**Hand-over note: window cleaning robot**

I have been with an importer who sells to flat owners. Their customers cannot reach the outside of fixed panes and upper-floor windows, and cleaners charge per visit. They want a window cleaning robot that clings to upright glass, moves over it by itself and scrubs off dried dirt instead of only dragging a cloth across it.

What they ask for:

- 60,000 a year.
- At most 330 mm long and 165 mm wide, for small panes, and 80 mm high off the glass, to pass behind shutters and grilles.
- At most 1.4 kg without water. A person leaning out must be able to place it with one hand.
- Runs on 24 V from an outside adapter, rated 72 W. The cord has a 4.0 x 1.7 mm barrel plug.
- If the mains fail, it stays on the glass for 20 minutes.
- It hangs on a safety rope, 4 m of nylon, 4 or 5 mm thick. Take 400 N as the pull of a full fall.
- Carries at least 45 ml of cleaning water and wets the glass itself, whichever way up it is on the pane.
- Obeys the importer's 38 kHz infrared remote from the room side and the outside.
- The cloths come off for washing without tools.
- Works on wet glass and on dry, dusty glass. Dirty water and drips must not harm it.
- IEC 60335-1 for household appliances.

The importer's price leaves us 35 dollars for parts and assembly, without the adapter. That is tight for something that must not fall off a building.

We would build it as a normal small-appliance maker: our own moulding, presswork and assembly, and the usual outside suppliers for castings, machined and sintered parts, springs, rubber, textiles, cut sheet, wire goods, motors and electronics.

**Design reasoning**

**What the pane asks for**

The robot has to grip, move and scrub at once. I plan on about 1.27 kg with water, or 12.5 N of weight. Wet cloth on glass gives a friction of about 0.5, and dry dust perhaps 0.7. These are assumptions to test.

**Two pads that walk and scrub**

A tracked body needs two drive motors, plus a third if its cloth is to scrub. Two round pads need only two. One pad grips as a pivot while its motor swings the body; the other slides and wipes; then they swap. At 59 rpm and a mean radius of 61 mm the cloth rubs at 0.38 m/s. Saving a motor helps the 35 dollars.

Pads at the full 165 mm would wipe harder, but at equal suction the torque grows with the cube of the diameter, here by 1.39. I take 147.8 mm pads on axes 148 mm apart, which leaves 0.2 mm between them.

**Holding on with one fan**

I aim for 2,800 Pa. Taken over a radius of 62 mm, midway between the pad ring's bore and its edge, that presses each pad on with 2,800 x π x 0.062² = 34 N.

A fan over each disc would sit on a gearbox. The fan stack is 38.5 mm tall and the gearbox roof lies at 52 mm, which makes 90 mm against the 80 allowed. So one fan stands between the discs and draws from both through a shallow plenum, 176 x 50 mm inside and 8 mm high. At 2.5 l/s, half from each side, the air there moves at about 3 m/s and loses little.

The impeller is 58 mm across and turns at 25,000 rpm, so its tip runs at 76 m/s. The suction is then 0.40 of ρu², reasonable for a closed wheel but still to be tested. The air takes 2,800 x 0.0025 = 7 W; I estimate 16 W at the shaft and 21 W in. This motor runs all the time and keeps the robot on the wall, so it is brushless with ball bearings. The impeller and its shroud are moulded in PA6-GF30 and welded, then balanced on the motor. An aluminium plate carries the motor and takes off its heat.

**Torque at the discs**

Wiping takes 34 N x 0.061 m x 0.5 = 1.04 N m, and 1.45 at a friction of 0.7. I allow 0.1 more for the felt air seal. Swinging the body takes 12.5 N x 0.074 m = 0.93 N m. On the way up both discs turn the same way, so the wiping pad's drag helps the swing.

A brushed 395 motor is the cheap choice: 20 mN m at 7,600 rpm. Standing on the plenum cover at 29 mm it would reach 79 mm before any gearing, so it lies flat. A two-start worm on a 27-tooth wheel turns the drive upright, and two spur stages of 12 to 37 follow: 13.5 x 3.08² = 128 to 1. With an estimated 0.6 getting through, the disc has 1.5 N m rated and 2.5 N m at the current limit of 1.38 A.

At that peak the last mesh carries 2.5 / 0.0148 = 169 N. On a 6.5 mm face this bends the pinion's teeth with about 169 / (6.5 x 0.8 x 0.25) = 130 MPa, which suits sintered steel once hardened; the model does not call for hardening yet. The upper shaft bearing, a 686, sees about 130 N from the gears and up to 30 N from the pad's drag, against a static rating near 440 N.

The worm slides at 2.6 m/s, so it is polished steel on acetal. The acetal rim is moulded over its steel pinion. There is no brake: at rest both pads grip.

**One gearbox, made 120,000 times**

The second gearbox is the first turned half round, so both share every tool. Sintering gives finished spur teeth without cutting, and the oil-filled gears run straight on 3 mm hardened pins. Case and lid are PA6-GF30, parted on the motor's axis, so the motor with plate, worm and bearing drops in as a unit.

**Cloths that come off by hand**

The microfibre pad stretches over an ABS ring, which snaps to the wheel with five clips. Pointed teeth and dogs find their own mesh and carry the torque. The wheel is moulded over a sintered hub that sits on the shaft's hexagon, held by one M4 screw.

**A fall and a power cut**

The rope loops round a hardened 3 mm pin between two lugs. With 400 N at mid-span and supports 15 mm apart, the pin bends with 1,500 / 2.65 = 570 MPa, well below the yield of hardened steel. Each 5 mm lug sees 200 / (3 x 5) = 13 MPa. With only 1.7 mm of plastic ahead of the pin, that strip would bend with about 200 x 3 / 8 / (5 x 1.7² / 6) = 31 MPa, over half the yield of PC-ABS before any weak weld line is counted. So the lugs reach out through the shell's window, flush with its face, which leaves 4 mm ahead of the pin and 6 MPa. The chassis is PC-ABS for toughness, and two ribs lead the pull back into the plenum wall.

A four-cell 600 mAh pack with 7.8 Wh usable takes over through diodes. Discs and spray stop, and the fan and controls draw 22.5 W.

**Water any way up**

A pump would be another motor to pay for. An ultrasonic disc fed by a wick needs none. Felt over the whole tank floor, with a felt strip up to the wick, finds the water at whichever edge is lowest. The disc tilts 20 degrees toward the glass and aims about 70 mm beyond the pad.

**Shell, grips and wires**

Top cover and side shell are moulded ABS. Each long side has a scoop about 16 mm deep under the cover's edge, so one hand spans the waist. The fan blows out through slots in these scoops. One infrared receiver looks through the cover and one through the chassis.

All wiring stays in the body, so no slip ring is needed. The main board lies round the fan motor; its varnish has still to be specified. Leads reach the board through keyed plugs, and those to the cover have slack.

**Building and opening it**

The main units stack on the chassis from above: plenum cover, tank, gearboxes, fan, board, battery. The closed shell is screwed from below through hollow pillars. Wheels and pads go on last. The wheels hide those screws, so a battery change means taking both wheels off. I accept that to keep the outside free of screws.

**Check against the brief**

- Size: met by the robot itself, at 295.8 x 147.8 mm over the pads and 72.3 mm to the top of the filler plug. The cord plugs in from above at 67 mm, so it needs an angled plug that stands at most 13 mm proud. The importer has to be asked for that.
- Mass: estimated at 1.17 kg dry, and at least 1.22 with the larger pack, within 1.4; to be weighed.
- Supply: met, with 2.8 A or 67 W at work. All three motors at their limits would take 4.5 A, or 108 W. So the controller reads the total on a shunt and trims the discs' current to keep it within 72 / 24 = 3 A, at the cost of wiping torque.
- Twenty minutes: missed. 7.8 / 22.5 gives 21 on a tight pane, which an old or cold pack may not reach. With a leak that drives the fan to its 40 W limit it is under 12. With fan limit and controls, the pack must still give (40 + 1.5) / 3 = 13.8 Wh when old and cold, which adds at least 65 x (13.8 / 7.8 - 1) = 50 g to its present 65 g. The body must grow outward at the rope's end, where the pads stand 15 mm beyond it, to give the larger pack its room; the pack's size and the body's growth have to be worked out.
- Rope: to be tested. The pin, the pressure under it and the plastic ahead of it pass by calculation.
- Water: the 45 ml are met. The tank is 52 ml inside, and about 47 ml are left even if felt and wick hold none. Feeding and wetting in every position are to be tested.
- Remote from both sides, drip resistance and IEC 60335-1: to be tested.
- Cloths without tools, and one-handed placing: provided for; to be tried with users.
- Wet and dry glass: missed so far. Dry dust asks for 1.55 N m with the felt, just over the rated torque, so the drive needs a higher ratio or a stronger motor. On wet glass the pivot pad can hold 17 N or 1.04 N m, but not both. The weight's 12.5 N and 0.93 N m together are slightly too much for it, so it leans on the wiper's help. Swinging down, the wiper's drag adds to the weight's, 0.93 + 1.04 = 1.97 N m. More suction raises that drag as much as the grip, so the wiper's speed and direction must be matched to the swing at every angle. Whether 2,800 Pa then holds must be worked out; more would cost fan power.
- Scrubbing: to be tested. Round pads leave about 37 mm uncleaned on the diagonal of each corner.
- 35 dollars: not costed; parts and assembly must be priced before release. Brushed drive motors, sintered gears, shared gearboxes and the pumpless spray serve it.
- 60,000 a year: not shown. Moulding, sintering and stamping suit it, but cavities, cycle times and assembly time have to be worked out.

The model does not have the larger pack, the longer body, the added disc torque, the gears' hardening and the board's varnish yet, nor the controller's program the matched wiper, and the robot cannot be released without them.

design.py (build123d, millimetres) builds the pieces and their assembly, and ends with product, the parts list, where each made piece names the folder of its shop programs. Its other words: bodies: what moves as one, the first standing still; joins: how the copies of a body hold; joints: a tree, each at 0 in the pose drawn; holds_by: the pair that keeps a setting, or hand, or load; stops: copies that meet at the end of a range; couples: gears, screws, belts and cables; followers: pushed along until they touch; cables: drawn only; order: each copy with the way it comes from, and how far; show: about six seconds of the product at work; yearly: how many are made in a year; spec: the ratings, loads, sizes and flows of such a product; drives: what moves each axis; tools: tool points with their payload. Part 1 of 3:

FILE: design.py
"""Twin-disc window cleaning robot: one fan holds it on the glass, two geared discs walk and wipe."""
import functools
import math

from build123d import *


# ---------------------------------------------------------------- mouldings
WALL = 2.0
DRAFT = 1.0
BORE_DRAFT = 0.6
RIB = 1.2
LEAD_IN = 0.4
PRESS = 0.025  # interference of a trapped pin in a moulding
CRUSH, CRUSH_RIBS = 0.1, 8  # ribs that grip a bearing in its moulded seat
BOSS_D, PILOT_D, CLEAR_D = 6.2, 2.3, 3.3  # for ST2.9 tapping screws
SMALL_BOSS_D, SMALL_PILOT_D, SMALL_CLEAR_D = 4.8, 1.75, 2.5  # for ST2.2
DIRECTOR_W, DIRECTOR_H, DIRECTOR_FLANK = 0.7, 0.4, 35  # the ridge that melts in an ultrasonic weld

# ---------------------------------------------------------------- heights above the glass
HEIGHT, CROWN_R = 72.0, 1350.0
FLOOR_Z = 17.0  # underside of the chassis
FLOOR_TOP = FLOOR_Z + WALL
PLENUM_TOP = 26.0
DECK_Z = 27.0  # underside of the plenum cover
DECK_TOP = DECK_Z + WALL
GASKET_T, GASKET_FITTED = 1.5, 1.0

# ---------------------------------------------------------------- shell and cover
# A quarter of each outline, from the end to the waist.
FOOT = [(133, 0), (132.6, 15), (131, 29), (126, 42.5), (117.5, 52.6), (107, 60.2), (95, 64.5), (80, 66.1),
        (66, 66.7), (54, 67.1), (42, 67.2), (28, 67.3), (14, 67.3), (0, 67.3)]
TOP = [(127.5, 0), (127.1, 13), (125.7, 26), (122, 37.5), (115, 46.7), (105.5, 53), (94.5, 56.1), (80, 57.3),
       (66, 56.4), (54, 54), (42, 51.2), (28, 49.1), (14, 47.9), (0, 47.5)]
# The side wall at each of those stations: how far it stands in from the foot at the shoulder, at the back of
# the grip's floor, half way up and at the neck; then the height of the back of the grip's floor.
SIDE = [(1.1, 2.1, 4.1, 5.8, 42), (1.2, 2.2, 4.3, 6.1, 42), (1.3, 2.3, 4.5, 6.4, 42), (1.4, 2.5, 4.7, 6.7, 42),
        (1.5, 2.5, 4.7, 6.7, 42), (1.7, 2.9, 5.3, 7.7, 42), (2.0, 3.3, 5.8, 8.7, 42), (2.1, 3.4, 5.9, 9.1, 42),
        (2.2, 3.5, 7.2, 10.7, 41), (2.4, 5.0, 10.6, 13.7, 38.6), (2.6, 8.4, 15.2, 17.6, 37.8),
        (2.6, 14.0, 19.4, 21.1, 39.5), (2.6, 17.6, 21.6, 23.1, 40.6), (2.6, 18.8, 22.3, 23.8, 41)]
SHOULDER_Z, MID_Z, BLEND = 35.0, 53.0, 2.0
FLANGE_W = 4.5  # the shell's ledge under the cover
LIP_H = 2.8
COVER_T = 2.4
CHAMFER_W, CHAMFER_H = (3.2, 1.9), 1.2  # at the ends, at the sides
VENT_PITCH, VENT_COLUMNS, VENT_ROWS, VENT_Z = 5.65, 16, 3, 46.0
VENT_L, VENT_W, VENT_SLANT = 4.7, 1.3, 45
BUTTON_X, BUTTON_W, BUTTON_R, BUTTON_GAP = 73.0, 22.0, 5.5, 0.25
BUTTON_CHAMFER = 2.0
BUTTON_PROUD = 0.7  # less than its travel, so that a flat knock does not work it
PLUG_X, PLUG_W, PLUG_R, PLUG_T, PLUG_CHAMFER = 108.7, 21.6, 4.5, 4.0, 2.6
PLUG_LIP = (0.4, 10.0, 1.2)  # for a fingernail: how far it stands out, its width and thickness
DROPS = [(-1.0, 2.4, 2.1, 4.3), (-1.5, -2.0, 1.6, 2.9)]  # centre, radius, length to the tip
LENS_X, LENS_W, LENS_R = 54.0, 3.0, 0.8
SOCKET_X, SOCKET_D, SOCKET_HOLE = -118.7, 6.2, 6.6
SOUND_AT, SOUND_CIRCLE, SOUND_HOLES, SOUND_D, SOUND_CENTRE_D = (-78.1, 45.9), 6.2, 7, 1.5, 1.8
SPEAKER_AT, SPEAKER_D, SPEAKER_T, SPEAKER_Z = (-78.1, 44.3), 13.0, 3.5, 65.8
ROPE_W, ROPE_H = 21.0, 12.0  # the shell's window, which the lugs reach out through
ROPE_PIN_X, ROPE_PIN_Z, ROPE_GAP, ROPE_ROOM = -126.8, 22.5, 10.0, 6.0  # for a rope of 4 or 5 mm
ROPE_LUG_END, ROPE_LUG_TOP, ROPE_TIE = -132.4, 26.5, 4.0  # two ribs tie the lugs to the plenum
ROPE_KEEPER_Y = 11.0  # two ribs that trap the rope pin
PILLARS = [(119, 25), (86, -46), (46, -43), (-119, -25), (-97, 46), (-46, 43)]
COVER_SCREWS = [(56, 45), (-56, -45)]
PILLAR_TOP, PILLAR_CAP, PILLAR_D, CUP_D = 55.0, 1.5, 10.6, 10.6
CUP_FLOOR = PILLAR_TOP + WALL

# ---------------------------------------------------------------- discs
DISC_X = 74.0
PAD_D, PAD_T, HEM_R = 147.8, 4.0, 61.5  # as it sits on its ring
RING_R, RING_TOP, RING_FLOOR, RING_EDGE_R = PAD_D / 2 - PAD_T, 11.0, 1.8, 2.0
RING_BORE_R, TEETH, TOOTH_L, TOOTH_W, TOOTH_H = 55.0, 45, 2.0, 4.5, 3.4
DOG_W, POINT_ANGLE = 2.7, 48  # the wheel's dogs and the ring's teeth are pointed, and turn each other into mesh
RIDGE_R, RING_RIBS = 64.0, 15
CLIPS, CLIP_W, CLIP_ROOT, CLIP_NECK, CLIP_BARB = 5, 9.0, 1.0, 0.65, 0.5
WHEEL_R, WHEEL_Z, WHEEL_RIBS, WHEEL_RIB_Z = 58.4, 10.6, 15, 4.6
WHEEL_TOP = WHEEL_Z + WALL
HUB_D, HUB_SOCKET_L, HUB_FLUTE_D, HUB_FLUTE_DEPTH, HUB_LIP = 13.0, 7.0, 3.2, 1.2, 1.2
HUB_Z, HUB_TOP = WHEEL_Z - WALL, WHEEL_Z + HUB_SOCKET_L
WHEEL_AIR_R = (9.0, 19.0)
SEAL_R, SEAL_T, LAND_W, LAND_H = (22.0, 27.0), 4.0, 1.5, 0.8  # only the land of the wheel touches the felt, 0.4 deep

# ---------------------------------------------------------------- gearbox, about its output shaft
# Teeth and pins are packed with 2 g of PAO-lithium grease with PTFE, NLGI 2, before the lid goes on.
MODULE, PRESSURE_ANGLE, SHIFT, BACKLASH = 0.8, 20, 0.4, 0.08
PINION_TEETH, GEAR_TEETH, WORM_WHEEL_TEETH, WORM_STARTS = 12, 37, 27, 2
WORM_PITCH_D = 6.4
WORM_HELIX = math.degrees(math.asin(WORM_STARTS * MODULE / WORM_PITCH_D))
WORM_MODULE = MODULE / math.cos(math.radians(WORM_HELIX))  # along the worm, as are pitch and flank angle
WORM_PITCH = math.pi * WORM_MODULE
WORM_FLANK = math.degrees(math.atan(math.tan(math.radians(PRESSURE_ANGLE)) * WORM_MODULE / MODULE))
WORM_LEAD, WORM_WHEEL_R = WORM_STARTS * WORM_PITCH, WORM_MODULE * WORM_WHEEL_TEETH / 2
STAGE = GEAR_TEETH / PINION_TEETH
CENTRES = MODULE * (PINION_TEETH + GEAR_TEETH) / 2
TRAIN_ANGLE = 102
IDLER_AT = (-CENTRES, 0)
WORM_WHEEL_AT = (-CENTRES + CENTRES * math.cos(math.radians(TRAIN_ANGLE)), CENTRES * math.sin(math.radians(TRAIN_ANGLE)))
MOTOR_X, MOTOR_Z = -8.3, 43.5  # the case parts on the motor's axis
MOTOR_Y = WORM_WHEEL_AT[1] + WORM_WHEEL_R + WORM_PITCH_D / 2
MOTOR_D, MOTOR_L, MOTOR_BOSS_D, MOTOR_SHAFT_D, MOTOR_SHAFT_L, MOTOR_HOLES = 27.7, 47.0, 10.0, 2.3, 12.0, 16.0  # size 395 motor face
SHAFT_TIP = 0.8  # the taper on a motor's shaft; its tip stops on the floor of the bore that it is pressed into
PLATE_T, PLATE_W, PLATE_H, PLATE_EAR_W, PLATE_EAR_H = 1.5, 28.0, 17.0, 34.0, 11.0
WORM_GAP, WORM_L, WORM_THREAD_L = 5.3, 24.6, 16.0
WORM_SHOULDER, WORM_SHOULDER_D, WORM_SPIGOT_D = 21.6, 4.0, 2.97
WORM_BORE_D, WORM_DRILL_D, WORM_BORE_L = 2.28, 2.2, MOTOR_SHAFT_L - WORM_GAP
WORM_BEARING, WORM_BEARING_X = (3, 4.3, 7, 3), MOTOR_X - WORM_GAP - WORM_SHOULDER  # 683: it takes the thrust both ways
POCKET_W, POCKET_LIP, POCKET_BACK, POCKET_EYE = 10.4, 1.2, 1.7, 5.8
CASE_R, CASE_BACK_X, CASE_TOP = 15.8, -36.4, 52.0
CASE_MOUNTS = [(7.2, -19.6), (-28, -19.6), (-29, 46.6)]
CASE_SCREWS = [(14.8, 14.8), (-10.4, -20.9)]
EAR_D, EAR_T = 7.2, 3.0
GEAR_Z, GEAR_TOP, IDLER_W, OUTPUT_Z, OUTPUT_W, WORM_WHEEL_W = 33.0, 46.2, 5.5, 39.0, 6.5, 5.0
PIN_D, PIN_L, PIN_Z = 3.0, 20.0, 29.9
GEAR_BORE, WORM_WHEEL_CAP = 3.12, 1.2  # the sintered gears are filled with oil and run on the hardened pins
WORM_WHEEL_GROOVE = (7.2, 8.7, 1.3)  # in both faces, for an even wall: radii and depth
GEAR_FLOAT, SHAFT_FLOAT = 0.3, 0.2
LOWER_BEARING, LOWER_BEARING_Z = (8, 10.6, 16, 5), 24.0  # 688: bore, inner ring, outside, width
UPPER_BEARING, UPPER_BEARING_Z = (6, 8.2, 13, 5), 46.0  # 686
JOURNAL_D, JOURNAL_NECK_D = LOWER_BEARING[0] + 0.006, UPPER_BEARING[0] + 0.006  # k5
NOSE_D, NOSE_Z = 20.0, 22.5
SHAFT_COLLAR_D, SHAFT_COLLAR_L, SHAFT_HEX, SHAFT_TAP_L, SHAFT_DRILL_L = 9.6, 3.0, 7.0, 9.0, 12.0
HEX_FIT = 0.15
ORING_D, ORING_CORD, GLAND_W, GLAND_DEPTH = 20.0, 1.5, 1.2, 1.9  # squeezed between the nose and the cover's bore

# ---------------------------------------------------------------- plenum and fan
PLENUM_L, PLENUM_W, PLENUM_R, AIR_HOLE_R = 176.0, 50.0, 6.0, 18.0
DECK = [(92, -29), (92, 45), (52, 51), (38, 51), (22, 47), (-22, 38), (-30, 36), (-84, 36), (-84, 29)]  # half of it
DECK_SCREWS = [(81, 20.6), (80, -32), (40, -32), (28, 43)]  # and the same turned half round
DECK_BOSS_Z, CRADLE_X = 19.6, 88.0
INLET_D, INLET_Z = 24.0, DECK_TOP + GASKET_FITTED
FAN_L, FAN_W, FAN_R, FAN_TOP = 69.0, 74.0, 14.0, 46.5
FAN_SCREWS = (40.0, 66.0)
FAN_PLATE, FAN_PLATE_T, FAN_PLATE_R = [(31, 9), (23.7, 19.8), (23.7, FAN_W / 2)], 1.5, 3.0  # a quarter of its outline
FAN_PEGS, FAN_PEG_D = [(0, 33), (0, -33)], 3.0
FAN_MOTOR_Z = FAN_TOP + FAN_PLATE_T
VOLUTE_R, VOLUTE_AT, VOLUTE_SWEEP = 33.4, (-0.3, 2.2), 55
IMPELLER_D, IMPELLER_T, BLADES, BLADE_H, BLADE_T, BLADE_SWEEP, EYE_D = 58.0, 1.5, 9, 6.0, 1.2, 55, 27.2
SHROUD_Z, BLADE_GROOVE, EYE_GAP = 32.7, 0.4, 0.45
BALANCE_RIM = (2.0, 0.8)  # width and height
INSERT_D, INSERT_BORE, INSERT_DRILL_D, INSERT_BORE_L, INSERT_GROOVE_D, INSERT_GROOVE_W = 5.0, 2.98, 2.8, 7.0, 4.4, 2.0
FAN_MOTOR_D, FAN_MOTOR_H, FAN_BOSS_D, FAN_SHAFT_D, FAN_MOTOR_PCD = 28.0, 19.5, 8.0, 3.0, 19.0
TAP_AT, TUBE_D, TUBE_BORE = (38.0, -17.5), 4.5, 2.5  # pressure tapping
TUBE_Z, TAP_TOP, TUBE_TOP = 38.5, 44.5, 50.5

# ---------------------------------------------------------------- spray
TANK = [(93.5, 16.5), (93.5, -48.5), (108, -48.5), (121, -34), (121, 16.5)]
TANK_WALL, TANK_R, TANK_TOP = 1.5, 5.0, 60.5
TANK_Z = FLOOR_TOP + 1.8
TANK_LUGS = [(88.5, -34), (104, 21.5)]
NECK_D, NECK_BORE, NECK_TOP, PLUG_SQUEEZE = 13.6, 10.6, 66.6, 0.6
NOZZLE_X, NOZZLE_Z, NOZZLE_TILT = 120.8, 33.5, 20  # the spray is aimed at the glass, 70 mm beyond the pad
MOUTH_D, MOUTH_Z, MOUTH_SQUEEZE = 12.6, 32.0, 0.4  # the ring's spout, which the shell presses on all round
NECK_GASKET_D, NECK_GASKET_T, NECK_GASKET_FITTED = (13.4, 21.0), 3.0, 2.0
BREATHER_AT, BREATHER_D, BREATHER_HOLE = (106.0, -30.0), 8.0, 2.0
ATOMISER_X, ATOMISER_D, ATOMISER_T, ATOMISER_EYE, SEAT_D, SEAT_L = 125.1, 16.0, 0.8, 11.0, 19.6, 4.0
LEAD_HOLE_X, LEAD_HOLE_D = 126.6, 1.4
WICK_D, WICK_HOLE, WICK_SQUEEZE, SADDLE_X = 6.0, 5.7, 1.0, 106.0
MAT_T, STRIP_T, STRIP_W, STRIP_X, FELT_SQUEEZE = 2.0, 4.0, 10.0, 95.3, 0.3

# ---------------------------------------------------------------- electrics
BATTERY_AT, BATTERY, BATTERY_PAD_T, BATTERY_PAD_FITTED = (-106.1, 10.5), (23.0, 54.0, 26.0), 2.0, 1.4
BATTERY_SEAT = FLOOR_TOP + ROPE_TIE
BATTERY_Z, POCKET_TOP = BATTERY_SEAT + BATTERY_PAD_FITTED, 33.0
LEAD_FORK_AT, LEAD_FORK_W = (-33.0, 55.0), 7.4
BOARD_T = 1.6
MAIN_BOARD_X, MAIN_BOARD_W, MAIN_BOARD_Z, MAIN_BOARD_HOLE, MAIN_BOARD_SCREWS = (-58.0, 42.0), 73.0, 55.0, 32.0, (54.0, 44.0)
KEY_BOARD_X, KEY_BOARD_Y, KEY_BOARD_Z = (48.5, 92.5), (-23.0, 13.0), 57.7
KEY_BOARD_SCREWS = [(55, 8.5), (55, -8.5), (89, 0)]
SWITCH_FREE_H, SWITCH_TRAVEL, SWITCH_PRELOAD = 5.0, 1.3, 0.3
SWITCH_H, BUTTON_TRAVEL = SWITCH_FREE_H - SWITCH_PRELOAD, round(SWITCH_TRAVEL - SWITCH_PRELOAD, 2)
LIGHT_PIPE_Y = 4.4
BUTTON_Z = KEY_BOARD_Z + BOARD_T + SWITCH_H
BUTTON_FLANGE_T = 1.2
SOCKET_Z, SOCKET_SCREWS = 59.0, 18.0
LAMP_AT, RECEIVER_AT = (-7.0, 53.0), (7.0, 53.0)
PLUGS = {"PH": (2.0, 3.9, 7.6, 4.8, 1.35), "XH": (2.5, 4.9, 11.5, 6.1, 2.3), "VH": (3.96, 3.9, 16.3, 8.5, 1.4)}  # JST side entry: pitch, rim, length, height, pins from the back
# Each plug: series, ways, the middle of its row of pins, and the way its mouth faces. No lead reaches a wrong socket that takes its plug.
MAIN_PLUGS = {"supply": ("VH", 2, (-43, -8), 180), "battery": ("VH", 3, (-43, 4), 180), "fan": ("VH", 4, (19, 26.7), 180),
              "motor A": ("XH", 2, (-48.5, -22), 180), "motor B": ("XH", 2, (32.5, 30), 0), "speaker": ("PH", 2, (-51.5, 29), 180),
              "atomiser": ("PH", 3, (35.5, 16), 0), "underside": ("PH", 5, (-51.5, 18), 180), "keys": ("PH", 5, (35.5, -29), 0)}
KEY_PLUG = ("PH", 5, (72, -16.5), -90)


# ================================================================ shapes that several pieces use
def slope(angle):
    return math.tan(math.radians(angle))


def polar(r, angle):
    return r * math.cos(math.radians(angle)), r * math.sin(math.radians(angle))


def both_ends(points):
    """The points, and the same turned half round the robot's middle."""
    return [*points, *[(-x, -y) for x, y in points]]


def corners(size):
    return [(i * size[0] / 2, j * size[1] / 2) for i in (1, -1) for j in (1, -1)]


def turned(profile, at=(0, 0)):
    """A solid of revolution about an upright axis, from (radius, z) points."""
    section = Face(Wire.make_polygon([(r, 0, z) for r, z in profile]))
    return Solid.revolve(section, 360, Axis.Z).translate((*at, 0))


def post(at, d, root, tip, draft=BORE_DRAFT):
    """A boss or core pin of diameter d at its root, narrowing to its tip."""
    return turned([(0, root), (d / 2, root), (d / 2 - abs(tip - root) * slope(draft), tip), (0, tip)], at)


def bore(at, d, mouth, end, draft=BORE_DRAFT):
    """A hole with a lead-in at its mouth."""
    step = math.copysign(LEAD_IN, end - mouth)
    return turned([(0, mouth), (d / 2 + LEAD_IN, mouth), (d / 2, mouth + step), (d / 2 - abs(end - mouth) * slope(draft), end), (0, end)], at)


def bearing_seat(d, mouth, floor):
    """A bore a little over the ring's size, with ribs that the ring crushes."""
    way, r = math.copysign(1, mouth - floor), 0.5
    with BuildPart() as seat:
        add(bore((0, 0), d + CRUSH, mouth, floor, 0))
        with PolarLocations(0, CRUSH_RIBS, start_angle=180 / CRUSH_RIBS):
            add(turned([(0, floor), (r, floor), (r, mouth - 1.2 * way), (r - 0.2, mouth - 0.5 * way), (0, mouth - 0.5 * way)], ((d - CRUSH) / 2 + r, 0)), mode=Mode.SUBTRACT)
    return seat.part


def drafted(sketch, root, tip, draft=DRAFT):
    """The sketch raised or sunk from root to tip, narrowing as it goes."""
    face = sketch.face().translate((0, 0, root))
    if face.normal_at().Z * (tip - root) < 0:
        face = -face
    if not draft:
        return Solid.extrude(face, (0, 0, tip - root))
    return Solid.extrude_taper(face, (0, 0, tip - root), draft)


def oblong(length, width, radius=0.0, at=(0, 0)):
    with BuildSketch() as sketch:
        with Locations(at):
            RectangleRounded(length, width, radius) if radius else Rectangle(length, width)
    return sketch.sketch


def rounded(points, radius, inset=0.0):
    """A polygon with rounded corners."""
    with BuildSketch() as sketch:
        Polygon(*points, align=None)
        fillet(sketch.vertices(), radius)
        if inset:
            offset(amount=-inset)
    return sketch.sketch


def strip(a, b, width):
    """A bar with round ends from a to b."""
    with BuildSketch() as sketch:
        SlotCenterPoint(((a[0] + b[0]) / 2, (a[1] + b[1]) / 2), b, width)
    return sketch.sketch


def rib(a, b, root, tip, width=RIB):
    return drafted(strip(a, b, width + abs(tip - root) * slope(BORE_DRAFT)), root, tip, BORE_DRAFT)


def pointed(r0, r1, width, root, shoulder):
    """A tooth on +x from r0 to r1, which ends beyond its shoulder in a ridge along the radius."""
    half = width / 2 - abs(shoulder - root) * slope(DRAFT)
    ridge = shoulder + math.copysign(half * slope(POINT_ANGLE), shoulder - root)
    with BuildPart() as tooth:
        with BuildSketch(Plane.YZ.offset(r0)):
            Polygon((-width / 2, root), (width / 2, root), (half, shoulder), (0, ridge), (-half, shoulder), align=None)
        extrude(amount=r1 - r0)
        add(drafted(oblong(r1 - r0, 2 * width, at=((r0 + r1) / 2, 0)), root, ridge), mode=Mode.INTERSECT)
    return tooth.part


def shaft_bore(d, drill_d, mouth, floor):
    """A reamed hole for a motor's shaft, with a flat floor to stop on."""
    way = math.copysign(1, floor - mouth)
    reamed = floor - way * (SHAFT_TIP - 0.2)
    return turned([(0, mouth), (d / 2 + 0.3, mouth), (d / 2, mouth + 0.3 * way), (d / 2, reamed), (drill_d / 2, reamed), (drill_d / 2, floor), (0, floor)])


def across(origin, way):
    """The plane at origin that looks along way, with its x level."""
    return Plane(origin, x_dir=Vector(0, 0, 1).cross(Vector(way)), z_dir=way)


# ================================================================ the skin
def crown(x):
    return HEIGHT - CROWN_R + math.sqrt(CROWN_R ** 2 - x ** 2)


def on_crown(x, lift=0.0):
    """The plane that touches the top of the cover at x."""
    tilt = math.asin(x / CROWN_R)
    return Plane((x, 0, crown(x) + lift), x_dir=(math.cos(tilt), 0, -math.sin(tilt)), z_dir=(math.sin(tilt), 0, math.cos(tilt)))


def under_crown(drop, reach=200.0):
    """All that lies more than drop below the top of the cover."""
    a, b, c = [(x, -reach, crown(x) - drop) for x in (-reach, 0, reach)]
    low = [c, (reach, -reach, -50), (-reach, -reach, -50), a]
    edges = [Edge.make_three_point_arc(a, b, c), *[Edge.make_line(p, q) for p, q in zip(low, low[1:])]]
    return Solid.extrude(Face(Wire(edges)), (0, 2 * reach, 0))


def all_round(quarter):
    """The stations of a whole outline from those of a quarter."""
    half = [Vector(p) for p in quarter]
    half += [Vector(-p.X, p.Y, p.Z) for p in half[-2::-1]]
    return half + [Vector(p.X, -p.Y, p.Z) for p in half[-2:0:-1]]


def loop(points):
    return Wire([Edge.make_spline(points, periodic=True, parameters=list(range(len(points) + 1)))])


def outline(quarter, inset=0.0, z=lambda x: 0.0):
    """A closed curve, drawn in by inset (one size, or one for the ends and one for the sides), at height z(x)."""
    points = all_round(quarter)
    ends, sides = inset if isinstance(inset, tuple) else (inset, inset)
    drawn = []
    for before, p, after in zip(points[-1:] + points, points, points[1:] + points[:1]):
        way = (after - before).normalized()
        x = p.X - way.Y * ends
        drawn.append(Vector(x, p.Y + way.X * sides, z(x)))
    return loop(drawn)


def slab(quarter, inset, low, high):
    return Solid.extrude(Face(outline(quarter, inset, lambda x: low)), (0, 0, high - low))


def wall_point(k, inset, z):
    foot = Vector(FOOT[k])
    return foot + (Vector(TOP[k]) - foot).normalized() * inset + Vector(0, 0, z)


NECK = [tuple(wall_point(k, row[3], 0))[:2] for k, row in enumerate(SIDE)]


def wall_line(k):
    """The side wall at one station, in bands from under the foot to over the neck: skirt, shoulder, floor of the grip, cove, upper wall."""
    *insets, back_z = SIDE[k]
    heights = (SHOULDER_Z, back_z, MID_Z, crown(NECK[k][0]) - COVER_T)
    foot = wall_point(k, 0, FLOOR_TOP)
    shoulder, back, mid, neck = [wall_point(k, inset, z) for inset, z in zip(insets, heights)]
    at = lambda a, b, z: a + (b - a) * ((z - a.Z) / (b.Z - a.Z))
    along = (back - shoulder).normalized() * BLEND
    skirt_top, cove_top = at(foot, shoulder, SHOULDER_Z - BLEND), back + (mid - back).normalized() * BLEND
    bands = [(at(foot, shoulder, FLOOR_Z), skirt_top), (skirt_top, shoulder, shoulder + along), (shoulder + along, back - along),
             (back - along, back, cove_top), (cove_top, mid, at(mid, neck, HEIGHT))]
    return [band if len(band) == 2 else (band[0], (band[0] + band[1] * 2 + band[2]) / 4, band[2]) for band in bands], bands


@functools.cache
def skin(depth=0.0):
    """The body inside the side wall's outer face, or inside the face that lies depth under it."""
    lines = [wall_line(k) for k in range(len(FOOT))]
    faces, edge = [], None
    for b in range(len(lines[0][0])):
        rings, guides = [[all_round(level) for level in zip(*[line[kind][b] for line in lines])] for kind in (0, 1)]
        sections = []
        for j, ring in enumerate(rings):
            points = []
            for i, p in enumerate(ring):
                rise = guides[min(j + 1, len(rings) - 1)][i] - guides[max(j - 1, 0)][i]
                out = (ring[(i + 1) % len(ring)] - ring[i - 1]).cross(rise).normalized()
                level = abs(p.Z - FLOOR_Z) < 0.01 or abs(p.Z - HEIGHT) < 0.01
                points.append(p - (Vector(out.X, out.Y, 0) / (1 - out.Z ** 2) if level else out) * depth)
            sections.append(loop(points))
        faces += Shell.make_loft(sections).faces()
        edge = edge or sections[0]
    return Solid(Shell([Face(edge), *faces, Face(sections[-1])]))


def vents(side, stock=0.0):
    """The slots of one grip, slanted left and right in turn; stock is left all round each."""
    slots = []
    for row in range(VENT_ROWS):
        for column in range(VENT_COLUMNS // 2):
            x, z = (column + 0.5) * VENT_PITCH, VENT_Z + row * VENT_PITCH
            wall_y = max(point.Y for point, _ in skin().find_intersection_points(Axis((x, 0, z), (0, 1, 0))))
            with BuildSketch(Plane.XZ.offset(-wall_y - WALL)) as mouth:
                with Locations((x, z)):
                    SlotOverall(VENT_L - 2 * stock, VENT_W - 2 * stock, rotation=VENT_SLANT * (1 if (row + column) % 2 else -1))
            slot = Solid.extrude_taper(mouth.sketch.face(), (0, -3 * WALL, 0), BORE_DRAFT)
            slots += [slot, slot.mirror(Plane.YZ)]
    return slots if side > 0 else [slot.mirror(Plane.XZ) for slot in slots]


def nozzle_opening(length=12):
    return Solid.make_cylinder(MOUTH_D / 2 + 0.2, length, across((ATOMISER_X, 0, MOUTH_Z), (1, 0, 0)))


def cup_tab(at, width):
    """The tongue that ties a screw cup to the shell's ledge."""
    way = Vector(at[0] - max(-85, min(85, at[0])), at[1]).normalized()
    return strip(at, tuple(Vector(at) + way * 12)[:2], width)


def make_side_shell(vent_stock=0.0):
    ledge_top, ledge_under = under_crown(COVER_T), under_crown(COVER_T + WALL)
    cups = PILLARS + COVER_SCREWS
    with BuildPart() as opening:
        add(slab(NECK, FLANGE_W, CUP_FLOOR, HEIGHT))
        add([drafted(cup_tab(at, CUP_D + 1), PILLAR_TOP, HEIGHT + 1, 0) for at in cups], mode=Mode.SUBTRACT)
    with BuildPart() as room:
        add(skin(WALL))
        add(ledge_under, mode=Mode.INTERSECT)
        add([post(at, CUP_D, HEIGHT, PILLAR_TOP, DRAFT) for at in cups], mode=Mode.SUBTRACT)
        add([rib((ROPE_PIN_X - 8, y), (ROPE_PIN_X, y), HEIGHT, ROPE_PIN_Z - 2.5, 1.4) for y in (ROPE_KEEPER_Y, -ROPE_KEEPER_Y)], mode=Mode.SUBTRACT)
    with BuildPart() as shell:
        add(skin())
        add(ledge_top, mode=Mode.INTERSECT)
        split(bisect_by=Plane.XY.offset(FLOOR_TOP))
        add(room.part, mode=Mode.SUBTRACT)
        add(drafted(oblong(400, 200), MID_Z, HEIGHT, 0) & (opening.part - under_crown(COVER_T + WALL + 0.5)), mode=Mode.SUBTRACT)
        add([post(at, BOSS_D + 0.9, HEIGHT, CUP_FLOOR, DRAFT) for at in cups], mode=Mode.SUBTRACT)
        add([post(at, CLEAR_D, CUP_FLOOR, PILLAR_TOP, 0) for at in cups], mode=Mode.SUBTRACT)
        add(vents(1, vent_stock) + vents(-1, vent_stock), mode=Mode.SUBTRACT)
        add(nozzle_opening(), mode=Mode.SUBTRACT)
        with BuildSketch(Plane.YZ.offset(ROPE_PIN_X)) as window:
            with Locations((0, FLOOR_TOP - 1)):
                Trapezoid(ROPE_W, ROPE_H + 1, 87, align=(Align.CENTER, Align.MIN))
            fillet(window.vertices().group_by(Axis.Y)[-1], 3)
        extrude(amount=-10, mode=Mode.SUBTRACT)
    return shell.part


def make_top_cover():
    inside = HEIGHT - 1
    key_top = KEY_BOARD_Z + BOARD_T
    socket_screws = [(SOCKET_X + 2, side * SOCKET_SCREWS / 2) for side in (1, -1)]
    hole_w, hole_r = BUTTON_W + 2 * BUTTON_GAP, BUTTON_R + BUTTON_GAP
    with BuildPart() as lip:
        add(slab(NECK, FLANGE_W + 0.25, CUP_FLOOR, HEIGHT))
        add(slab(NECK, FLANGE_W + 0.25 + RIB, CUP_FLOOR, HEIGHT), mode=Mode.SUBTRACT)
        add(under_crown(COVER_T + LIP_H), mode=Mode.SUBTRACT)
        add([drafted(cup_tab(at, CUP_D + 3), CUP_FLOOR, HEIGHT, 0) for at in PILLARS + COVER_SCREWS], mode=Mode.SUBTRACT)
        add([post(at, d, CUP_FLOOR, HEIGHT, 0) for at, d in (((SOCKET_X, 0), 28), (SPEAKER_AT, SPEAKER_D + 7))], mode=Mode.SUBTRACT)
    with BuildPart() as cover:
        add(slab(TOP, 0, CUP_FLOOR, HEIGHT + 1))
        add(under_crown(COVER_T), mode=Mode.SUBTRACT)
        add(lip.part)
        add([post(at, BOSS_D + 0.2, inside, CUP_FLOOR) for at in PILLARS + COVER_SCREWS])
        add([post(at, SMALL_BOSS_D, inside, key_top) for at in KEY_BOARD_SCREWS])
        add([post(at, SMALL_BOSS_D, inside, SOCKET_Z) for at in socket_screws])
        add(post(SPEAKER_AT, SPEAKER_D + 2.8, inside, SPEAKER_Z - 2.5))
        add(drafted(oblong(hole_w + 3.2, hole_w + 3.2, hole_r + 1.6, (BUTTON_X, 0)), inside, BUTTON_Z + BUTTON_FLANGE_T))
        add(post((PLUG_X, 0), NECK_GASKET_D[1] - 2, inside, TANK_TOP + NECK_GASKET_FITTED))
        battery_top = BATTERY_Z + BATTERY[2] + BATTERY_PAD_FITTED
        x, y = BATTERY_AT
        add([rib((x + 2, y + dy - 3.5), (x + 2, y + dy + 3.5), inside, battery_top) for dy in (17, -17)])
        add([rib((x - 5, y + dy), (x + 9, y + dy), inside, battery_top) for dy in (17, -17)])
        chamfer_top = tuple(2 * w for w in CHAMFER_W)
        add(Solid.make_loft([outline(TOP, tuple(-w / 2 for w in CHAMFER_W), lambda x: 45), outline(TOP, tuple(-w / 2 for w in CHAMFER_W), lambda x: crown(x) - 1.5 * CHAMFER_H),
                             outline(TOP, chamfer_top, lambda x: crown(x) + CHAMFER_H), outline(TOP, chamfer_top, lambda x: HEIGHT + 5)], ruled=True), mode=Mode.INTERSECT)
        add(under_crown(0), mode=Mode.INTERSECT)
        add([bore(at, PILOT_D, CUP_FLOOR, crown(at[0]) - COVER_T) for at in PILLARS + COVER_SCREWS], mode=Mode.SUBTRACT)
        add([bore(at, SMALL_PILOT_D, key_top, key_top + 6) for at in KEY_BOARD_SCREWS], mode=Mode.SUBTRACT)
        add([bore(at, SMALL_PILOT_D, SOCKET_Z, SOCKET_Z + 5.9) for at in socket_screws], mode=Mode.SUBTRACT)
        add(drafted(oblong(hole_w + 0.1, hole_w + 0.1, hole_r, (BUTTON_X, 0)), BUTTON_Z, HEIGHT, BORE_DRAFT), mode=Mode.SUBTRACT)
        add(drafted(oblong(LENS_W + 0.2, LENS_W + 0.2, LENS_R, (LENS_X, 0)), BUTTON_Z, HEIGHT, 0), mode=Mode.SUBTRACT)
        add([post((PLUG_X, 0), NECK_D + 0.8, TANK_TOP, HEIGHT, 0), post((SOCKET_X, 0), SOCKET_HOLE, SOCKET_Z, HEIGHT, 0)], mode=Mode.SUBTRACT)
        add(bore(SPEAKER_AT, SPEAKER_D + 0.2, SPEAKER_Z - 2.5, SPEAKER_Z, 0), mode=Mode.SUBTRACT)
        add(post(SPEAKER_AT, SPEAKER_D - 1.6, SPEAKER_Z, HEIGHT, 0) & under_crown(COVER_T), mode=Mode.SUBTRACT)
        with BuildSketch(Plane.XY.offset(SPEAKER_Z)):
            with Locations(SOUND_AT):
                Circle(SOUND_CENTRE_D / 2)
                with PolarLocations(SOUND_CIRCLE / 2, SOUND_HOLES):
                    Circle(SOUND_D / 2)
        extrude(amount=HEIGHT - SPEAKER_Z, mode=Mode.SUBTRACT)
    return cover.part


def make_button():
    top = on_crown(BUTTON_X, BUTTON_PROUD)
    flange_top = BUTTON_Z + BUTTON_FLANGE_T
    with BuildPart() as room:
        add(drafted(oblong(BUTTON_W - 2.8, BUTTON_W - 2.8, BUTTON_R - 1.4, (BUTTON_X, 0)), BUTTON_Z, HEIGHT))
        split(bisect_by=top.offset(-1.8), keep=Keep.BOTTOM)
        add(post((BUTTON_X, 0), 3, HEIGHT, BUTTON_Z), mode=Mode.SUBTRACT)
    with BuildPart() as button:
        add(drafted(oblong(BUTTON_W + 0.1, BUTTON_W + 0.1, BUTTON_R, (BUTTON_X, 0)), flange_top, HEIGHT + 1, BORE_DRAFT))
        with BuildSketch(top):
            RectangleRounded(BUTTON_W - 2 * BUTTON_CHAMFER, BUTTON_W - 2 * BUTTON_CHAMFER, BUTTON_R - BUTTON_CHAMFER)
        with BuildSketch(top.offset(-8)):
            RectangleRounded(BUTTON_W + 14 * BUTTON_CHAMFER, BUTTON_W + 14 * BUTTON_CHAMFER, BUTTON_R + 7 * BUTTON_CHAMFER)
        loft(mode=Mode.INTERSECT)
        add(drafted(oblong(BUTTON_W + 3, BUTTON_W + 3, BUTTON_R + 1.5, (BUTTON_X, 0)), BUTTON_Z, flange_top, 0))
        add(room.part, mode=Mode.SUBTRACT)
    return button.part


def make_tank_plug():
    seat, tip, r = on_crown(PLUG_X), TANK_TOP - TANK_WALL - 2.4, (NECK_BORE + PLUG_SQUEEZE) / 2
    with BuildPart() as plug:
        with BuildSketch(seat):
            RectangleRounded(PLUG_W, PLUG_W, PLUG_R)
        extrude(amount=PLUG_T)
        chamfer(plug.faces().sort_by(Axis.Z)[-1].edges(), PLUG_CHAMFER, 1.4, reference=plug.faces().sort_by(Axis.Z)[-1])
        with BuildSketch(seat):
            with Locations((PLUG_W / 2 + PLUG_LIP[0] - 1, 0)):
                SlotOverall(PLUG_LIP[1], 2, rotation=90)
        extrude(amount=PLUG_LIP[2])
        add(turned([(0, tip), (r - 0.8, tip), (r + 0.35, tip + 1.5), (r + 0.35, tip + 2), (r, tip + 2.3), (r, seat.origin.Z + 1), (0, seat.origin.Z + 1)], (PLUG_X, 0)))  # barbed stem
        add(post((PLUG_X, 0), 6.4, tip, seat.origin.Z, 2), mode=Mode.SUBTRACT)
        with BuildSketch(seat.offset(PLUG_T)):
            for x, y, radius, length in DROPS:
                side = polar(radius, math.degrees(math.acos(radius / length)))
                with BuildLine():
                    ThreePointArc((x + side[0], y + side[1]), (x - radius, y), (x + side[0], y - side[1]))
                    Polyline((x + side[0], y - side[1]), (x + length, y), (x + side[0], y + side[1]))
                make_face()
        extrude(amount=-0.5, mode=Mode.SUBTRACT)
    return plug.part


LENS_FLANGE_L = 2 * LIGHT_PIPE_Y + 2.8


def make_indicator_lens():
    """The receiver looks through the window; two pipes bring the lamps' light to the frosted flange."""
    with BuildPart() as flange:
        add(drafted(oblong(LENS_W + 2.4, LENS_FLANGE_L, 1, (LENS_X, 0)), crown(LENS_X) - COVER_T - 1.4, HEIGHT, 0))
        split(bisect_by=on_crown(LENS_X, -COVER_T - 0.02), keep=Keep.BOTTOM)
    with BuildPart() as lens:
        add(drafted(oblong(LENS_W, LENS_W, LENS_R, (LENS_X, 0)), crown(LENS_X) - COVER_T - 0.5, HEIGHT, 0))
        split(bisect_by=on_crown(LENS_X), keep=Keep.BOTTOM)
        add(flange.part)
        add([post((LENS_X, y), 2.2, crown(LENS_X) - COVER_T - 1, BUTTON_Z - 3, DRAFT) for y in (LIGHT_PIPE_Y, -LIGHT_PIPE_Y)])
    return lens.part


# ================================================================ the discs
def make_pad():
    top = RING_TOP + PAD_T
    with BuildPart() as pad:
        with BuildSketch(Plane.XZ) as section:
            Polygon((0, 0), (PAD_D / 2, 0), (PAD_D / 2, top), (HEM_R, top), (HEM_R, RING_TOP), (RING_R, RING_TOP), (RING_R, PAD_T), (0, PAD_T), align=None)
            fillet(section.vertices().filter_by_position(Axis.X, PAD_D / 2 - 0.1, PAD_D), PAD_T + RING_EDGE_R)
            fillet(section.vertices().filter_by_position(Axis.X, RING_R - 0.1, RING_R + 0.1), RING_EDGE_R)
            fillet(section.vertices().filter_by_position(Axis.X, HEM_R - 0.1, HEM_R + 0.1).sort_by(Axis.Y)[0], PAD_T - 0.05)
        revolve(axis=Axis.Z)
    return pad.part


def make_pad_ring():
    floor_top, clip_r, clip_top = PAD_T + RING_FLOOR, WHEEL_R + 0.2, WHEEL_TOP + 2
    lean = (RING_TOP - floor_top) * slope(DRAFT)
    with BuildPart() as clip:
        with BuildSketch(Plane.XZ):
            Polygon((clip_r + 0.1, floor_top), (clip_r, WHEEL_TOP - CLIP_BARB - 0.25), (WHEEL_R - CLIP_BARB, WHEEL_TOP - 0.05), (WHEEL_R - CLIP_BARB, WHEEL_TOP + 0.4),
                    (clip_r + 0.1, clip_top), (clip_r + CLIP_NECK - 0.1, clip_top), (clip_r + 0.1 + CLIP_ROOT, floor_top), align=None)  # pulls off over its 45 degree barb
        revolve(axis=Axis.Z)
        add(drafted(oblong(8, CLIP_W, at=(WHEEL_R, 0)), floor_top, clip_top), mode=Mode.INTERSECT)
    with BuildPart() as ring:
        with BuildSketch(Plane.XZ) as section:
            Polygon((RING_BORE_R, PAD_T), (RING_R, PAD_T), (RING_R, RING_TOP), (RING_R - RING_FLOOR + lean, RING_TOP - 0.3), (RING_R - RING_FLOOR, floor_top),
                    (RIDGE_R + RIB + lean, floor_top), (RIDGE_R + RIB, RING_TOP), (RIDGE_R, RING_TOP), (RIDGE_R - lean, floor_top),
                    (RING_BORE_R + 1.5, floor_top), (RING_BORE_R + 1.5 - lean, WHEEL_Z), (RING_BORE_R + lean, WHEEL_Z), align=None)
        revolve(axis=Axis.Z)
        with BuildSketch(Plane.XZ) as rim:
            Polygon((0, PAD_T), (RING_R, PAD_T), (RING_R, PAD_T + RING_EDGE_R + 0.01), (RING_R - 0.1, RING_TOP - 1.8), (RING_R - 1.2, RING_TOP - 0.6), (RING_R - 3, RING_TOP), (0, RING_TOP), align=None)
            fillet(rim.vertices().group_by(Axis.Y)[0].sort_by(Axis.X)[-1], RING_EDGE_R)
        revolve(axis=Axis.Z, mode=Mode.INTERSECT)
        with PolarLocations(0, TEETH, start_angle=180 / TEETH):
            add(pointed(RING_BORE_R - TOOTH_L, RING_BORE_R + 0.6, TOOTH_W, PAD_T, PAD_T + TOOTH_H))
        with PolarLocations(0, RING_RIBS):
            add(rib((RING_BORE_R + 1.1, 0), (RING_R - 1.3, 0), floor_top - 0.5, RING_TOP - 1.4, 1.0))
        with PolarLocations(0, CLIPS, start_angle=180 / CLIPS):
            add(clip.part)
            add(clip_window(floor_top), mode=Mode.SUBTRACT)
    return ring.part


def clip_window(top):
    """The opening under a clip's barb."""
    sleeve = turned([(WHEEL_R - 1, PAD_T), (WHEEL_R + 0.3, PAD_T), (WHEEL_R + 0.3, top), (WHEEL_R - 1, top)])
    return sleeve & drafted(oblong(8, CLIP_W + 0.6, at=(WHEEL_R, 0)), PAD_T, top, 0)


def hexagon(across_flats):
    with BuildSketch() as sketch:
        RegularPolygon(across_flats / 2, 6, major_radius=False)
    return sketch.sketch


def hub_outline():
    with BuildSketch() as sketch:
        Circle(HUB_D / 2)
        with PolarLocations((HUB_D + HUB_FLUTE_D) / 2 - HUB_FLUTE_DEPTH, 6, start_angle=30):
            Circle(HUB_FLUTE_D / 2, mode=Mode.SUBTRACT)
        fillet(sketch.vertices(), 0.5)
    return sketch.sketch


def make_wheel_hub():  # moulded into the wheel; the screw clamps its floor on the shaft's end
    with BuildPart() as hub:
        add(drafted(hub_outline(), HUB_Z, HUB_TOP, 0))
        add([drafted(hexagon(SHAFT_HEX + HEX_FIT), WHEEL_Z, HUB_TOP, 0), post((0, 0), 4.3, HUB_Z, WHEEL_Z, 0)], mode=Mode.SUBTRACT)
    return hub.part


def make_wheel():
    skirt_r = RING_BORE_R - TOOTH_L - 0.25
    lean = (WHEEL_Z - WHEEL_RIB_Z) * slope(DRAFT)
    land = (sum(SEAL_R) - LAND_W) / 2, (sum(SEAL_R) + LAND_W) / 2
    with BuildPart() as wheel:
        add(turned([(0, WHEEL_Z), (WHEEL_R - 0.3, WHEEL_Z), (WHEEL_R, WHEEL_Z + 0.3), (WHEEL_R, WHEEL_TOP - 0.6), (WHEEL_R - 0.6, WHEEL_TOP), (0, WHEEL_TOP)]))
        add(turned([(WHEEL_AIR_R[0], WHEEL_Z), (WHEEL_AIR_R[1], WHEEL_Z), (WHEEL_AIR_R[1], WHEEL_TOP), (WHEEL_AIR_R[0], WHEEL_TOP)]), mode=Mode.SUBTRACT)
        with PolarLocations(0, CLIPS):
            add(drafted(oblong(WHEEL_AIR_R[1], 6, at=(sum(WHEEL_AIR_R) / 2, 0)), WHEEL_Z, WHEEL_TOP, 0))
        add(turned([(land[0] - LAND_H, WHEEL_TOP), (land[1] + LAND_H, WHEEL_TOP), (land[1], WHEEL_TOP + LAND_H), (land[0], WHEEL_TOP + LAND_H)]))
        add(turned([(skirt_r - 1.6, WHEEL_Z), (skirt_r - 1.6 + lean, WHEEL_RIB_Z), (skirt_r - lean - 0.3, WHEEL_RIB_Z), (skirt_r - lean, WHEEL_RIB_Z + 0.5), (skirt_r, WHEEL_Z)]))
        with PolarLocations(0, CLIPS):
            add(rib((HUB_D / 2 + 1.5, 0), (skirt_r - 0.9, 0), WHEEL_Z, WHEEL_RIB_Z + 0.1))
        for k in range(WHEEL_RIBS):
            with Locations(Rot(0, 0, 360 * k / WHEEL_RIBS)):
                add(pointed(skirt_r - 0.7, RING_BORE_R - 0.3, DOG_W, WHEEL_Z, WHEEL_RIB_Z + 1.6))
                if k % (WHEEL_RIBS // CLIPS):
                    add(rib((WHEEL_AIR_R[1] + 2, 0), (skirt_r - 0.9, 0), WHEEL_Z, WHEEL_RIB_Z + 0.1))
        add([post((0, 0), HUB_D + 2 * WALL, WHEEL_Z, WHEEL_RIB_Z, DRAFT), post((0, 0), HUB_D + 2 * WALL, WHEEL_TOP, HUB_TOP + HUB_LIP, DRAFT)])
        add(drafted(hub_outline(), HUB_Z, HUB_TOP, 0), mode=Mode.SUBTRACT)
        add([post((0, 0), 11, WHEEL_RIB_Z, HUB_Z, DRAFT), bore((0, 0), 9.6, HUB_TOP + HUB_LIP, HUB_TOP)], mode=Mode.SUBTRACT)
    return wheel.part


def make_wheel_seal():  # wool felt, drawn at its free thickness
    with BuildPart() as seal:
        with BuildSketch():
            Circle(SEAL_R[1])
            Circle(SEAL_R[0], mode=Mode.SUBTRACT)
        extrude(amount=SEAL_T)
    return seal.part


# ================================================================ the gearbox
def gear_outline(teeth, shift=0.0, module=MODULE, flank=PRESSURE_ANGLE):
    """Involute teeth, the first on +x; module and flank angle are those in the plane of the outline."""
    r, pressure = module * teeth / 2, math.radians(flank)
    base, tip, root = r * math.cos(pressure), r + MODULE * (1 + shift), r - MODULE * (1.25 - shift)
    involute = lambda angle: math.tan(angle) - angle
    thickness = math.pi * module / 2 + 2 * shift * MODULE * math.tan(pressure) - BACKLASH
    half = lambda q: math.degrees(thickness / (2 * r) + involute(pressure) - involute(math.acos(min(base / q, 1))))
    start = max(base, root)
    radii = [start + (tip - start) * t for t in (0, 0.2, 0.55, 1)]
    edges, pitch = [], 360 / teeth
    for k in range(teeth):
        middle = k * pitch
        for side in (-1, 1):
            edges.append(Edge.make_spline([polar(q, middle + side * half(q)) for q in radii]))
            if root < base:
                edges.append(Edge.make_line(polar(root, middle + side * half(base)), polar(base, middle + side * half(base))))
        edges.append(Edge.make_three_point_arc(*[polar(tip, middle + side * half(tip)) for side in (-1, 0, 1)]))
        edges.append(Edge.make_three_point_arc(*[polar(root, middle + a) for a in (half(start), pitch / 2, pitch - half(start))]))
    return Face(Wire(edges))


def make_output_gear():
    with BuildPart() as gear:
        with BuildSketch():
            add(gear_outline(GEAR_TEETH, -SHIFT))
            add(hexagon(SHAFT_HEX + HEX_FIT), mode=Mode.SUBTRACT)
            with PolarLocations(SHAFT_HEX / 2 + 0.3, 6):
                Circle(0.6, mode=Mode.SUBTRACT)
            with PolarLocations(9, 6, start_angle=30):
                Circle(2.5, mode=Mode.SUBTRACT)
        extrude(amount=OUTPUT_W)
    return gear.part

def make_idler_gear():
    with BuildPart() as gear:
        with BuildSketch():
            add(gear_outline(GEAR_TEETH, -SHIFT))
            with PolarLocations(9.6, 6):
                Circle(1.7, mode=Mode.SUBTRACT)
        extrude(amount=IDLER_W)
        add(drafted(gear_outline(PINION_TEETH, SHIFT), IDLER_W, GEAR_TOP - GEAR_Z, 0))
        add(post((0, 0), GEAR_BORE, 0, GEAR_TOP - GEAR_Z, 0), mode=Mode.SUBTRACT)
    return gear.part


WORM_PINION_L = GEAR_TOP - GEAR_Z - WORM_WHEEL_CAP
WORM_WHEEL_Z = MOTOR_Z - WORM_WHEEL_W / 2 - GEAR_Z
WORM_WHEEL_TWIST = math.degrees(WORM_WHEEL_W * slope(WORM_HELIX) / WORM_WHEEL_R)


def make_worm_pinion():
    with BuildPart() as pinion:
        with BuildSketch():
            add(gear_outline(PINION_TEETH, SHIFT))
            Circle(GEAR_BORE / 2, mode=Mode.SUBTRACT)
        extrude(amount=WORM_PINION_L)
    return pinion.part


def make_worm_wheel():
    """A rim moulded over the end of the steel pinion, whose teeth key it and lead its heat off."""
    low, top = WORM_WHEEL_Z, WORM_WHEEL_Z + WORM_WHEEL_W
    with BuildPart() as gear:
        teeth = gear_outline(WORM_WHEEL_TEETH, 0, WORM_MODULE, WORM_FLANK).rotate(Axis.Z, -WORM_WHEEL_TWIST / 2).translate((0, 0, low))
        add(Solid.extrude_linear_with_rotation(teeth, (0, 0, low), (0, 0, WORM_WHEEL_W), WORM_WHEEL_TWIST))
        add(post((0, 0), 6.4, top, GEAR_TOP - GEAR_Z, 0))
        inner, outer, depth = WORM_WHEEL_GROOVE
        for face, floor in ((low, low + depth), (top, top - depth)):
            add(turned([(inner, face), (outer, face), (outer - 0.2, floor), (inner + 0.2, floor)]), mode=Mode.SUBTRACT)
        add([drafted(gear_outline(PINION_TEETH, SHIFT), 0, WORM_PINION_L, 0), post((0, 0), PIN_D + 0.6, WORM_PINION_L, GEAR_TOP - GEAR_Z, 0)], mode=Mode.SUBTRACT)
    return gear.part


WORM_TIP_R, WORM_ROOT_R = WORM_PITCH_D / 2 + MODULE, WORM_PITCH_D / 2 - 1.25 * MODULE
WORM_GROOVE_FOOT = 0.6
WORM_GROOVE_START = -WORM_LEAD
WORM_PROFILE = [(WORM_TIP_R - LEAD_IN, 0), (WORM_TIP_R, LEAD_IN), (WORM_TIP_R, WORM_THREAD_L), (WORM_SHOULDER_D / 2, WORM_THREAD_L),
                (WORM_SHOULDER_D / 2, WORM_SHOULDER), (WORM_SPIGOT_D / 2, WORM_SHOULDER), (WORM_SPIGOT_D / 2, WORM_L - LEAD_IN), (WORM_SPIGOT_D / 2 - LEAD_IN, WORM_L)]


def make_worm():
    """Two starts, right hand, polished."""
    depth = WORM_TIP_R + 0.2 - WORM_ROOT_R
    foot, mouth = WORM_GROOVE_FOOT / 2, WORM_GROOVE_FOOT / 2 + depth * slope(WORM_FLANK)
    with BuildPart() as groove:
        with BuildLine() as path:
            Helix(WORM_LEAD, WORM_LEAD, WORM_PITCH_D / 2)
        with BuildSketch(Plane.XZ):
            Polygon((WORM_ROOT_R, -foot), (WORM_ROOT_R + depth, -mouth), (WORM_ROOT_R + depth, mouth), (WORM_ROOT_R, foot), align=None)
        sweep(path=path.line, is_frenet=True)
    with BuildPart() as worm:
        add(turned([(0, 0), *WORM_PROFILE, (0, WORM_L)]).rotate(Axis.Z, 90))
        for k in range(-1, math.ceil((WORM_THREAD_L - WORM_GROOVE_START) / WORM_PITCH)):
            add(groove.part.translate((0, 0, WORM_GROOVE_START + k * WORM_PITCH)), mode=Mode.SUBTRACT)
        add(shaft_bore(WORM_BORE_D, WORM_DRILL_D, 0, WORM_BORE_L), mode=Mode.SUBTRACT)
    return worm.part


SHAFT_Z = dict(end=WHEEL_Z, journal=HUB_TOP + 1, collar=LOWER_BEARING_Z + LOWER_BEARING[3], gear=OUTPUT_Z, neck=UPPER_BEARING_Z, top=UPPER_BEARING_Z + UPPER_BEARING[3] - 0.2)
SHAFT_HEXAGONS = [(SHAFT_Z["end"], SHAFT_Z["journal"]), (SHAFT_Z["gear"], SHAFT_Z["neck"])]


def shaft_profile(stock=0.0):
    z, r, collar_top = SHAFT_Z, JOURNAL_D / 2, SHAFT_Z["collar"] + SHAFT_COLLAR_L
    journal, neck = r + stock, JOURNAL_NECK_D / 2 + stock
    return [(journal - 0.8, z["end"]), (journal, z["end"] + 0.8), (journal, z["collar"]), (SHAFT_COLLAR_D / 2, z["collar"]), (SHAFT_COLLAR_D / 2, collar_top - LEAD_IN), (r, collar_top),
            (r, z["neck"] - LEAD_IN), (r - LEAD_IN, z["neck"]), (neck, z["neck"]), (neck, z["top"] - LEAD_IN), (neck - LEAD_IN, z["top"])]


def make_output_shaft():
    z = SHAFT_Z
    with BuildPart() as shaft:
        add(turned([(0, z["end"]), *shaft_profile(), (0, z["top"])]))
        for low, high in SHAFT_HEXAGONS:
            with BuildSketch(Plane.XY.offset(low)):
                Circle(SHAFT_COLLAR_D)
                add(hexagon(SHAFT_HEX), mode=Mode.SUBTRACT)
            extrude(amount=high - low, mode=Mode.SUBTRACT)
        add(turned([(0, z["end"]), (2, z["end"]), (2, z["end"] + SHAFT_TAP_L), (1.65, z["end"] + SHAFT_TAP_L), (1.65, z["end"] + SHAFT_DRILL_L),
                    (0, z["end"] + SHAFT_DRILL_L + 1)]), mode=Mode.SUBTRACT)  # M4
    return shaft.part


PLATE_OUTLINE = [(i * x, j * y) for i, j, order in ((1, 1, 1), (-1, 1, -1), (-1, -1, 1), (1, -1, -1))
                 for x, y in ((PLATE_EAR_W / 2, PLATE_EAR_H / 2), (PLATE_W / 2, PLATE_EAR_H / 2), (PLATE_W / 2, PLATE_H / 2))[::order]]
PLATE_R, PLATE_HOLE_D = 0.8, 2.7


def make_motor_plate():
    with BuildPart() as plate:
        with BuildSketch():
            add(rounded(PLATE_OUTLINE, PLATE_R))
            Circle((MOTOR_BOSS_D + 0.1) / 2, mode=Mode.SUBTRACT)
            with GridLocations(MOTOR_HOLES, 1, 2, 1):
                Circle(PLATE_HOLE_D / 2, mode=Mode.SUBTRACT)
        extrude(amount=PLATE_T)
    return plate.part


def case_ear(x, y):
    """The lug round a screw, from the nearest wall."""
    root = Vector(x, y) + (Vector(max(CASE_BACK_X + CASE_R, min(0, x)) if y < MOTOR_Y else x, 0 if y < MOTOR_Y else MOTOR_Y) - Vector(x, y)).normalized() * 4
    return strip((x, y), (root.X, root.Y), EAR_D)


def case_plan(grow, ears=()):
    """The gear room in plan, grown by the wall."""
    back, r, face = CASE_BACK_X - grow, CASE_R + grow, MOTOR_X + (2 if grow else -PLATE_T - 1.4)
    wide, narrow = MOTOR_Y + PLATE_EAR_W / 2 + (grow or -2.7), MOTOR_Y + 8 + grow
    with BuildSketch() as plan:
        with Locations(((CASE_BACK_X + CASE_R) / 2, 0)):
            SlotCenterToCenter(-CASE_BACK_X - CASE_R, 2 * r)
        Polygon((back, 0), (face, 0), (face, wide), (MOTOR_X - 5 - grow / 2, wide), (MOTOR_X - 10 - grow / 2, narrow), (back, narrow), align=None)
        for at in ears:
            add(case_ear(*at))
    return plan.sketch


def motor_way():
    """What the plate, the motor and the worm's bearing take out of both halves of the case."""
    front, room = MOTOR_X - PLATE_T, 0.1
    way = []
    for z in (PLATE_H / 2, -PLATE_H / 2):
        way.append(drafted(oblong(PLATE_T + 0.35, PLATE_EAR_W + 0.5, at=(MOTOR_X - PLATE_T / 2, MOTOR_Y)), MOTOR_Z, MOTOR_Z + math.copysign(PLATE_EAR_H / 2, z), BORE_DRAFT))
    way.append(drafted(oblong(10, PLATE_W + 1.4, at=(front - 0.2 + 5, MOTOR_Y)), MOTOR_Z, CASE_TOP + 1, BORE_DRAFT))
    way.append(drafted(oblong(10, PLATE_W + 1.4, at=(front - 0.2 + 5, MOTOR_Y)), MOTOR_Z, MOTOR_Z - PLATE_H / 2 - room, BORE_DRAFT))
    way.append(drafted(oblong(10, PLATE_W + 1.3, at=(MOTOR_X - 0.2 + 5, MOTOR_Y)), MOTOR_Z, DECK_TOP - 1, BORE_DRAFT))
    way.append(drafted(oblong(6, PLATE_W + 1.2, at=(front - 1, MOTOR_Y)), MOTOR_Z, MOTOR_Z - PLATE_H / 2 - room, BORE_DRAFT))
    way.append(drafted(oblong(6, PLATE_W + 1.2, at=(front - 1, MOTOR_Y)), MOTOR_Z, CASE_TOP - WALL, BORE_DRAFT))
    r, width, eye = WORM_BEARING[2] / 2, WORM_BEARING[3] + 0.05, POCKET_EYE / 2
    way.append(along_worm([(0, -POCKET_LIP - 0.5), (eye, -POCKET_LIP - 0.5), (eye, -0.05), (r, -0.05), (r, width), (eye, width), (eye, width + 0.4), (0, width + 0.4)]))
    return way


def along_worm(profile):
    return Plane((WORM_BEARING_X, MOTOR_Y, MOTOR_Z), x_dir=(0, 0, 1), z_dir=(-1, 0, 0)) * turned(profile)


def worm_pocket(floor):
    """One half of the boss round the worm's bearing: a rib inside, down to the floor, and a half round outside."""
    front, back, depth = WORM_BEARING_X + POCKET_LIP, CASE_BACK_X - WALL / 2, WORM_BEARING[3] + POCKET_BACK
    with BuildPart() as pocket:
        add(along_worm([(0, WORM_BEARING_X - back), (POCKET_W / 2, WORM_BEARING_X - back), (POCKET_W / 2, depth - 0.6), (POCKET_W / 2 - 0.6, depth), (0, depth)]))
        split(bisect_by=Plane.XY.offset(MOTOR_Z), keep=Keep.TOP if floor > MOTOR_Z else Keep.BOTTOM)
        add(drafted(oblong(front - back, POCKET_W, at=((front + back) / 2, MOTOR_Y)), floor, MOTOR_Z, BORE_DRAFT))
    return pocket.part


def make_gear_case():
    floor = DECK_TOP + WALL
    pins = (IDLER_AT, WORM_WHEEL_AT)
    with BuildPart() as case:
        add(drafted(case_plan(WALL, CASE_MOUNTS + CASE_SCREWS), MOTOR_Z, DECK_TOP, BORE_DRAFT))
        add(drafted(case_plan(0), MOTOR_Z, floor, BORE_DRAFT), mode=Mode.SUBTRACT)
        add(worm_pocket(floor))
        add(motor_way(), mode=Mode.SUBTRACT)
        add(turned([(0, NOSE_Z), (NOSE_D / 2 - 0.6, NOSE_Z), (NOSE_D / 2 - 0.06, NOSE_Z + 1), (NOSE_D / 2, DECK_TOP), (0, DECK_TOP)]))
        add([post(at, 7, floor, GEAR_Z - 0.1, 0) for at in pins])
        add([bearing_seat(LOWER_BEARING[2], floor, LOWER_BEARING_Z), post((0, 0), LOWER_BEARING[2] - 2.5, NOSE_Z, LOWER_BEARING_Z, 0)], mode=Mode.SUBTRACT)
        add([bore(at, PIN_D - PRESS, GEAR_Z - 0.1, PIN_Z, 0) for at in pins], mode=Mode.SUBTRACT)
        add([post(at, CLEAR_D + 0.2, MOTOR_Z, DECK_TOP) for at in CASE_MOUNTS], mode=Mode.SUBTRACT)
        add([bore(at, PILOT_D + 0.2, MOTOR_Z, floor) for at in CASE_SCREWS], mode=Mode.SUBTRACT)
    return case.part
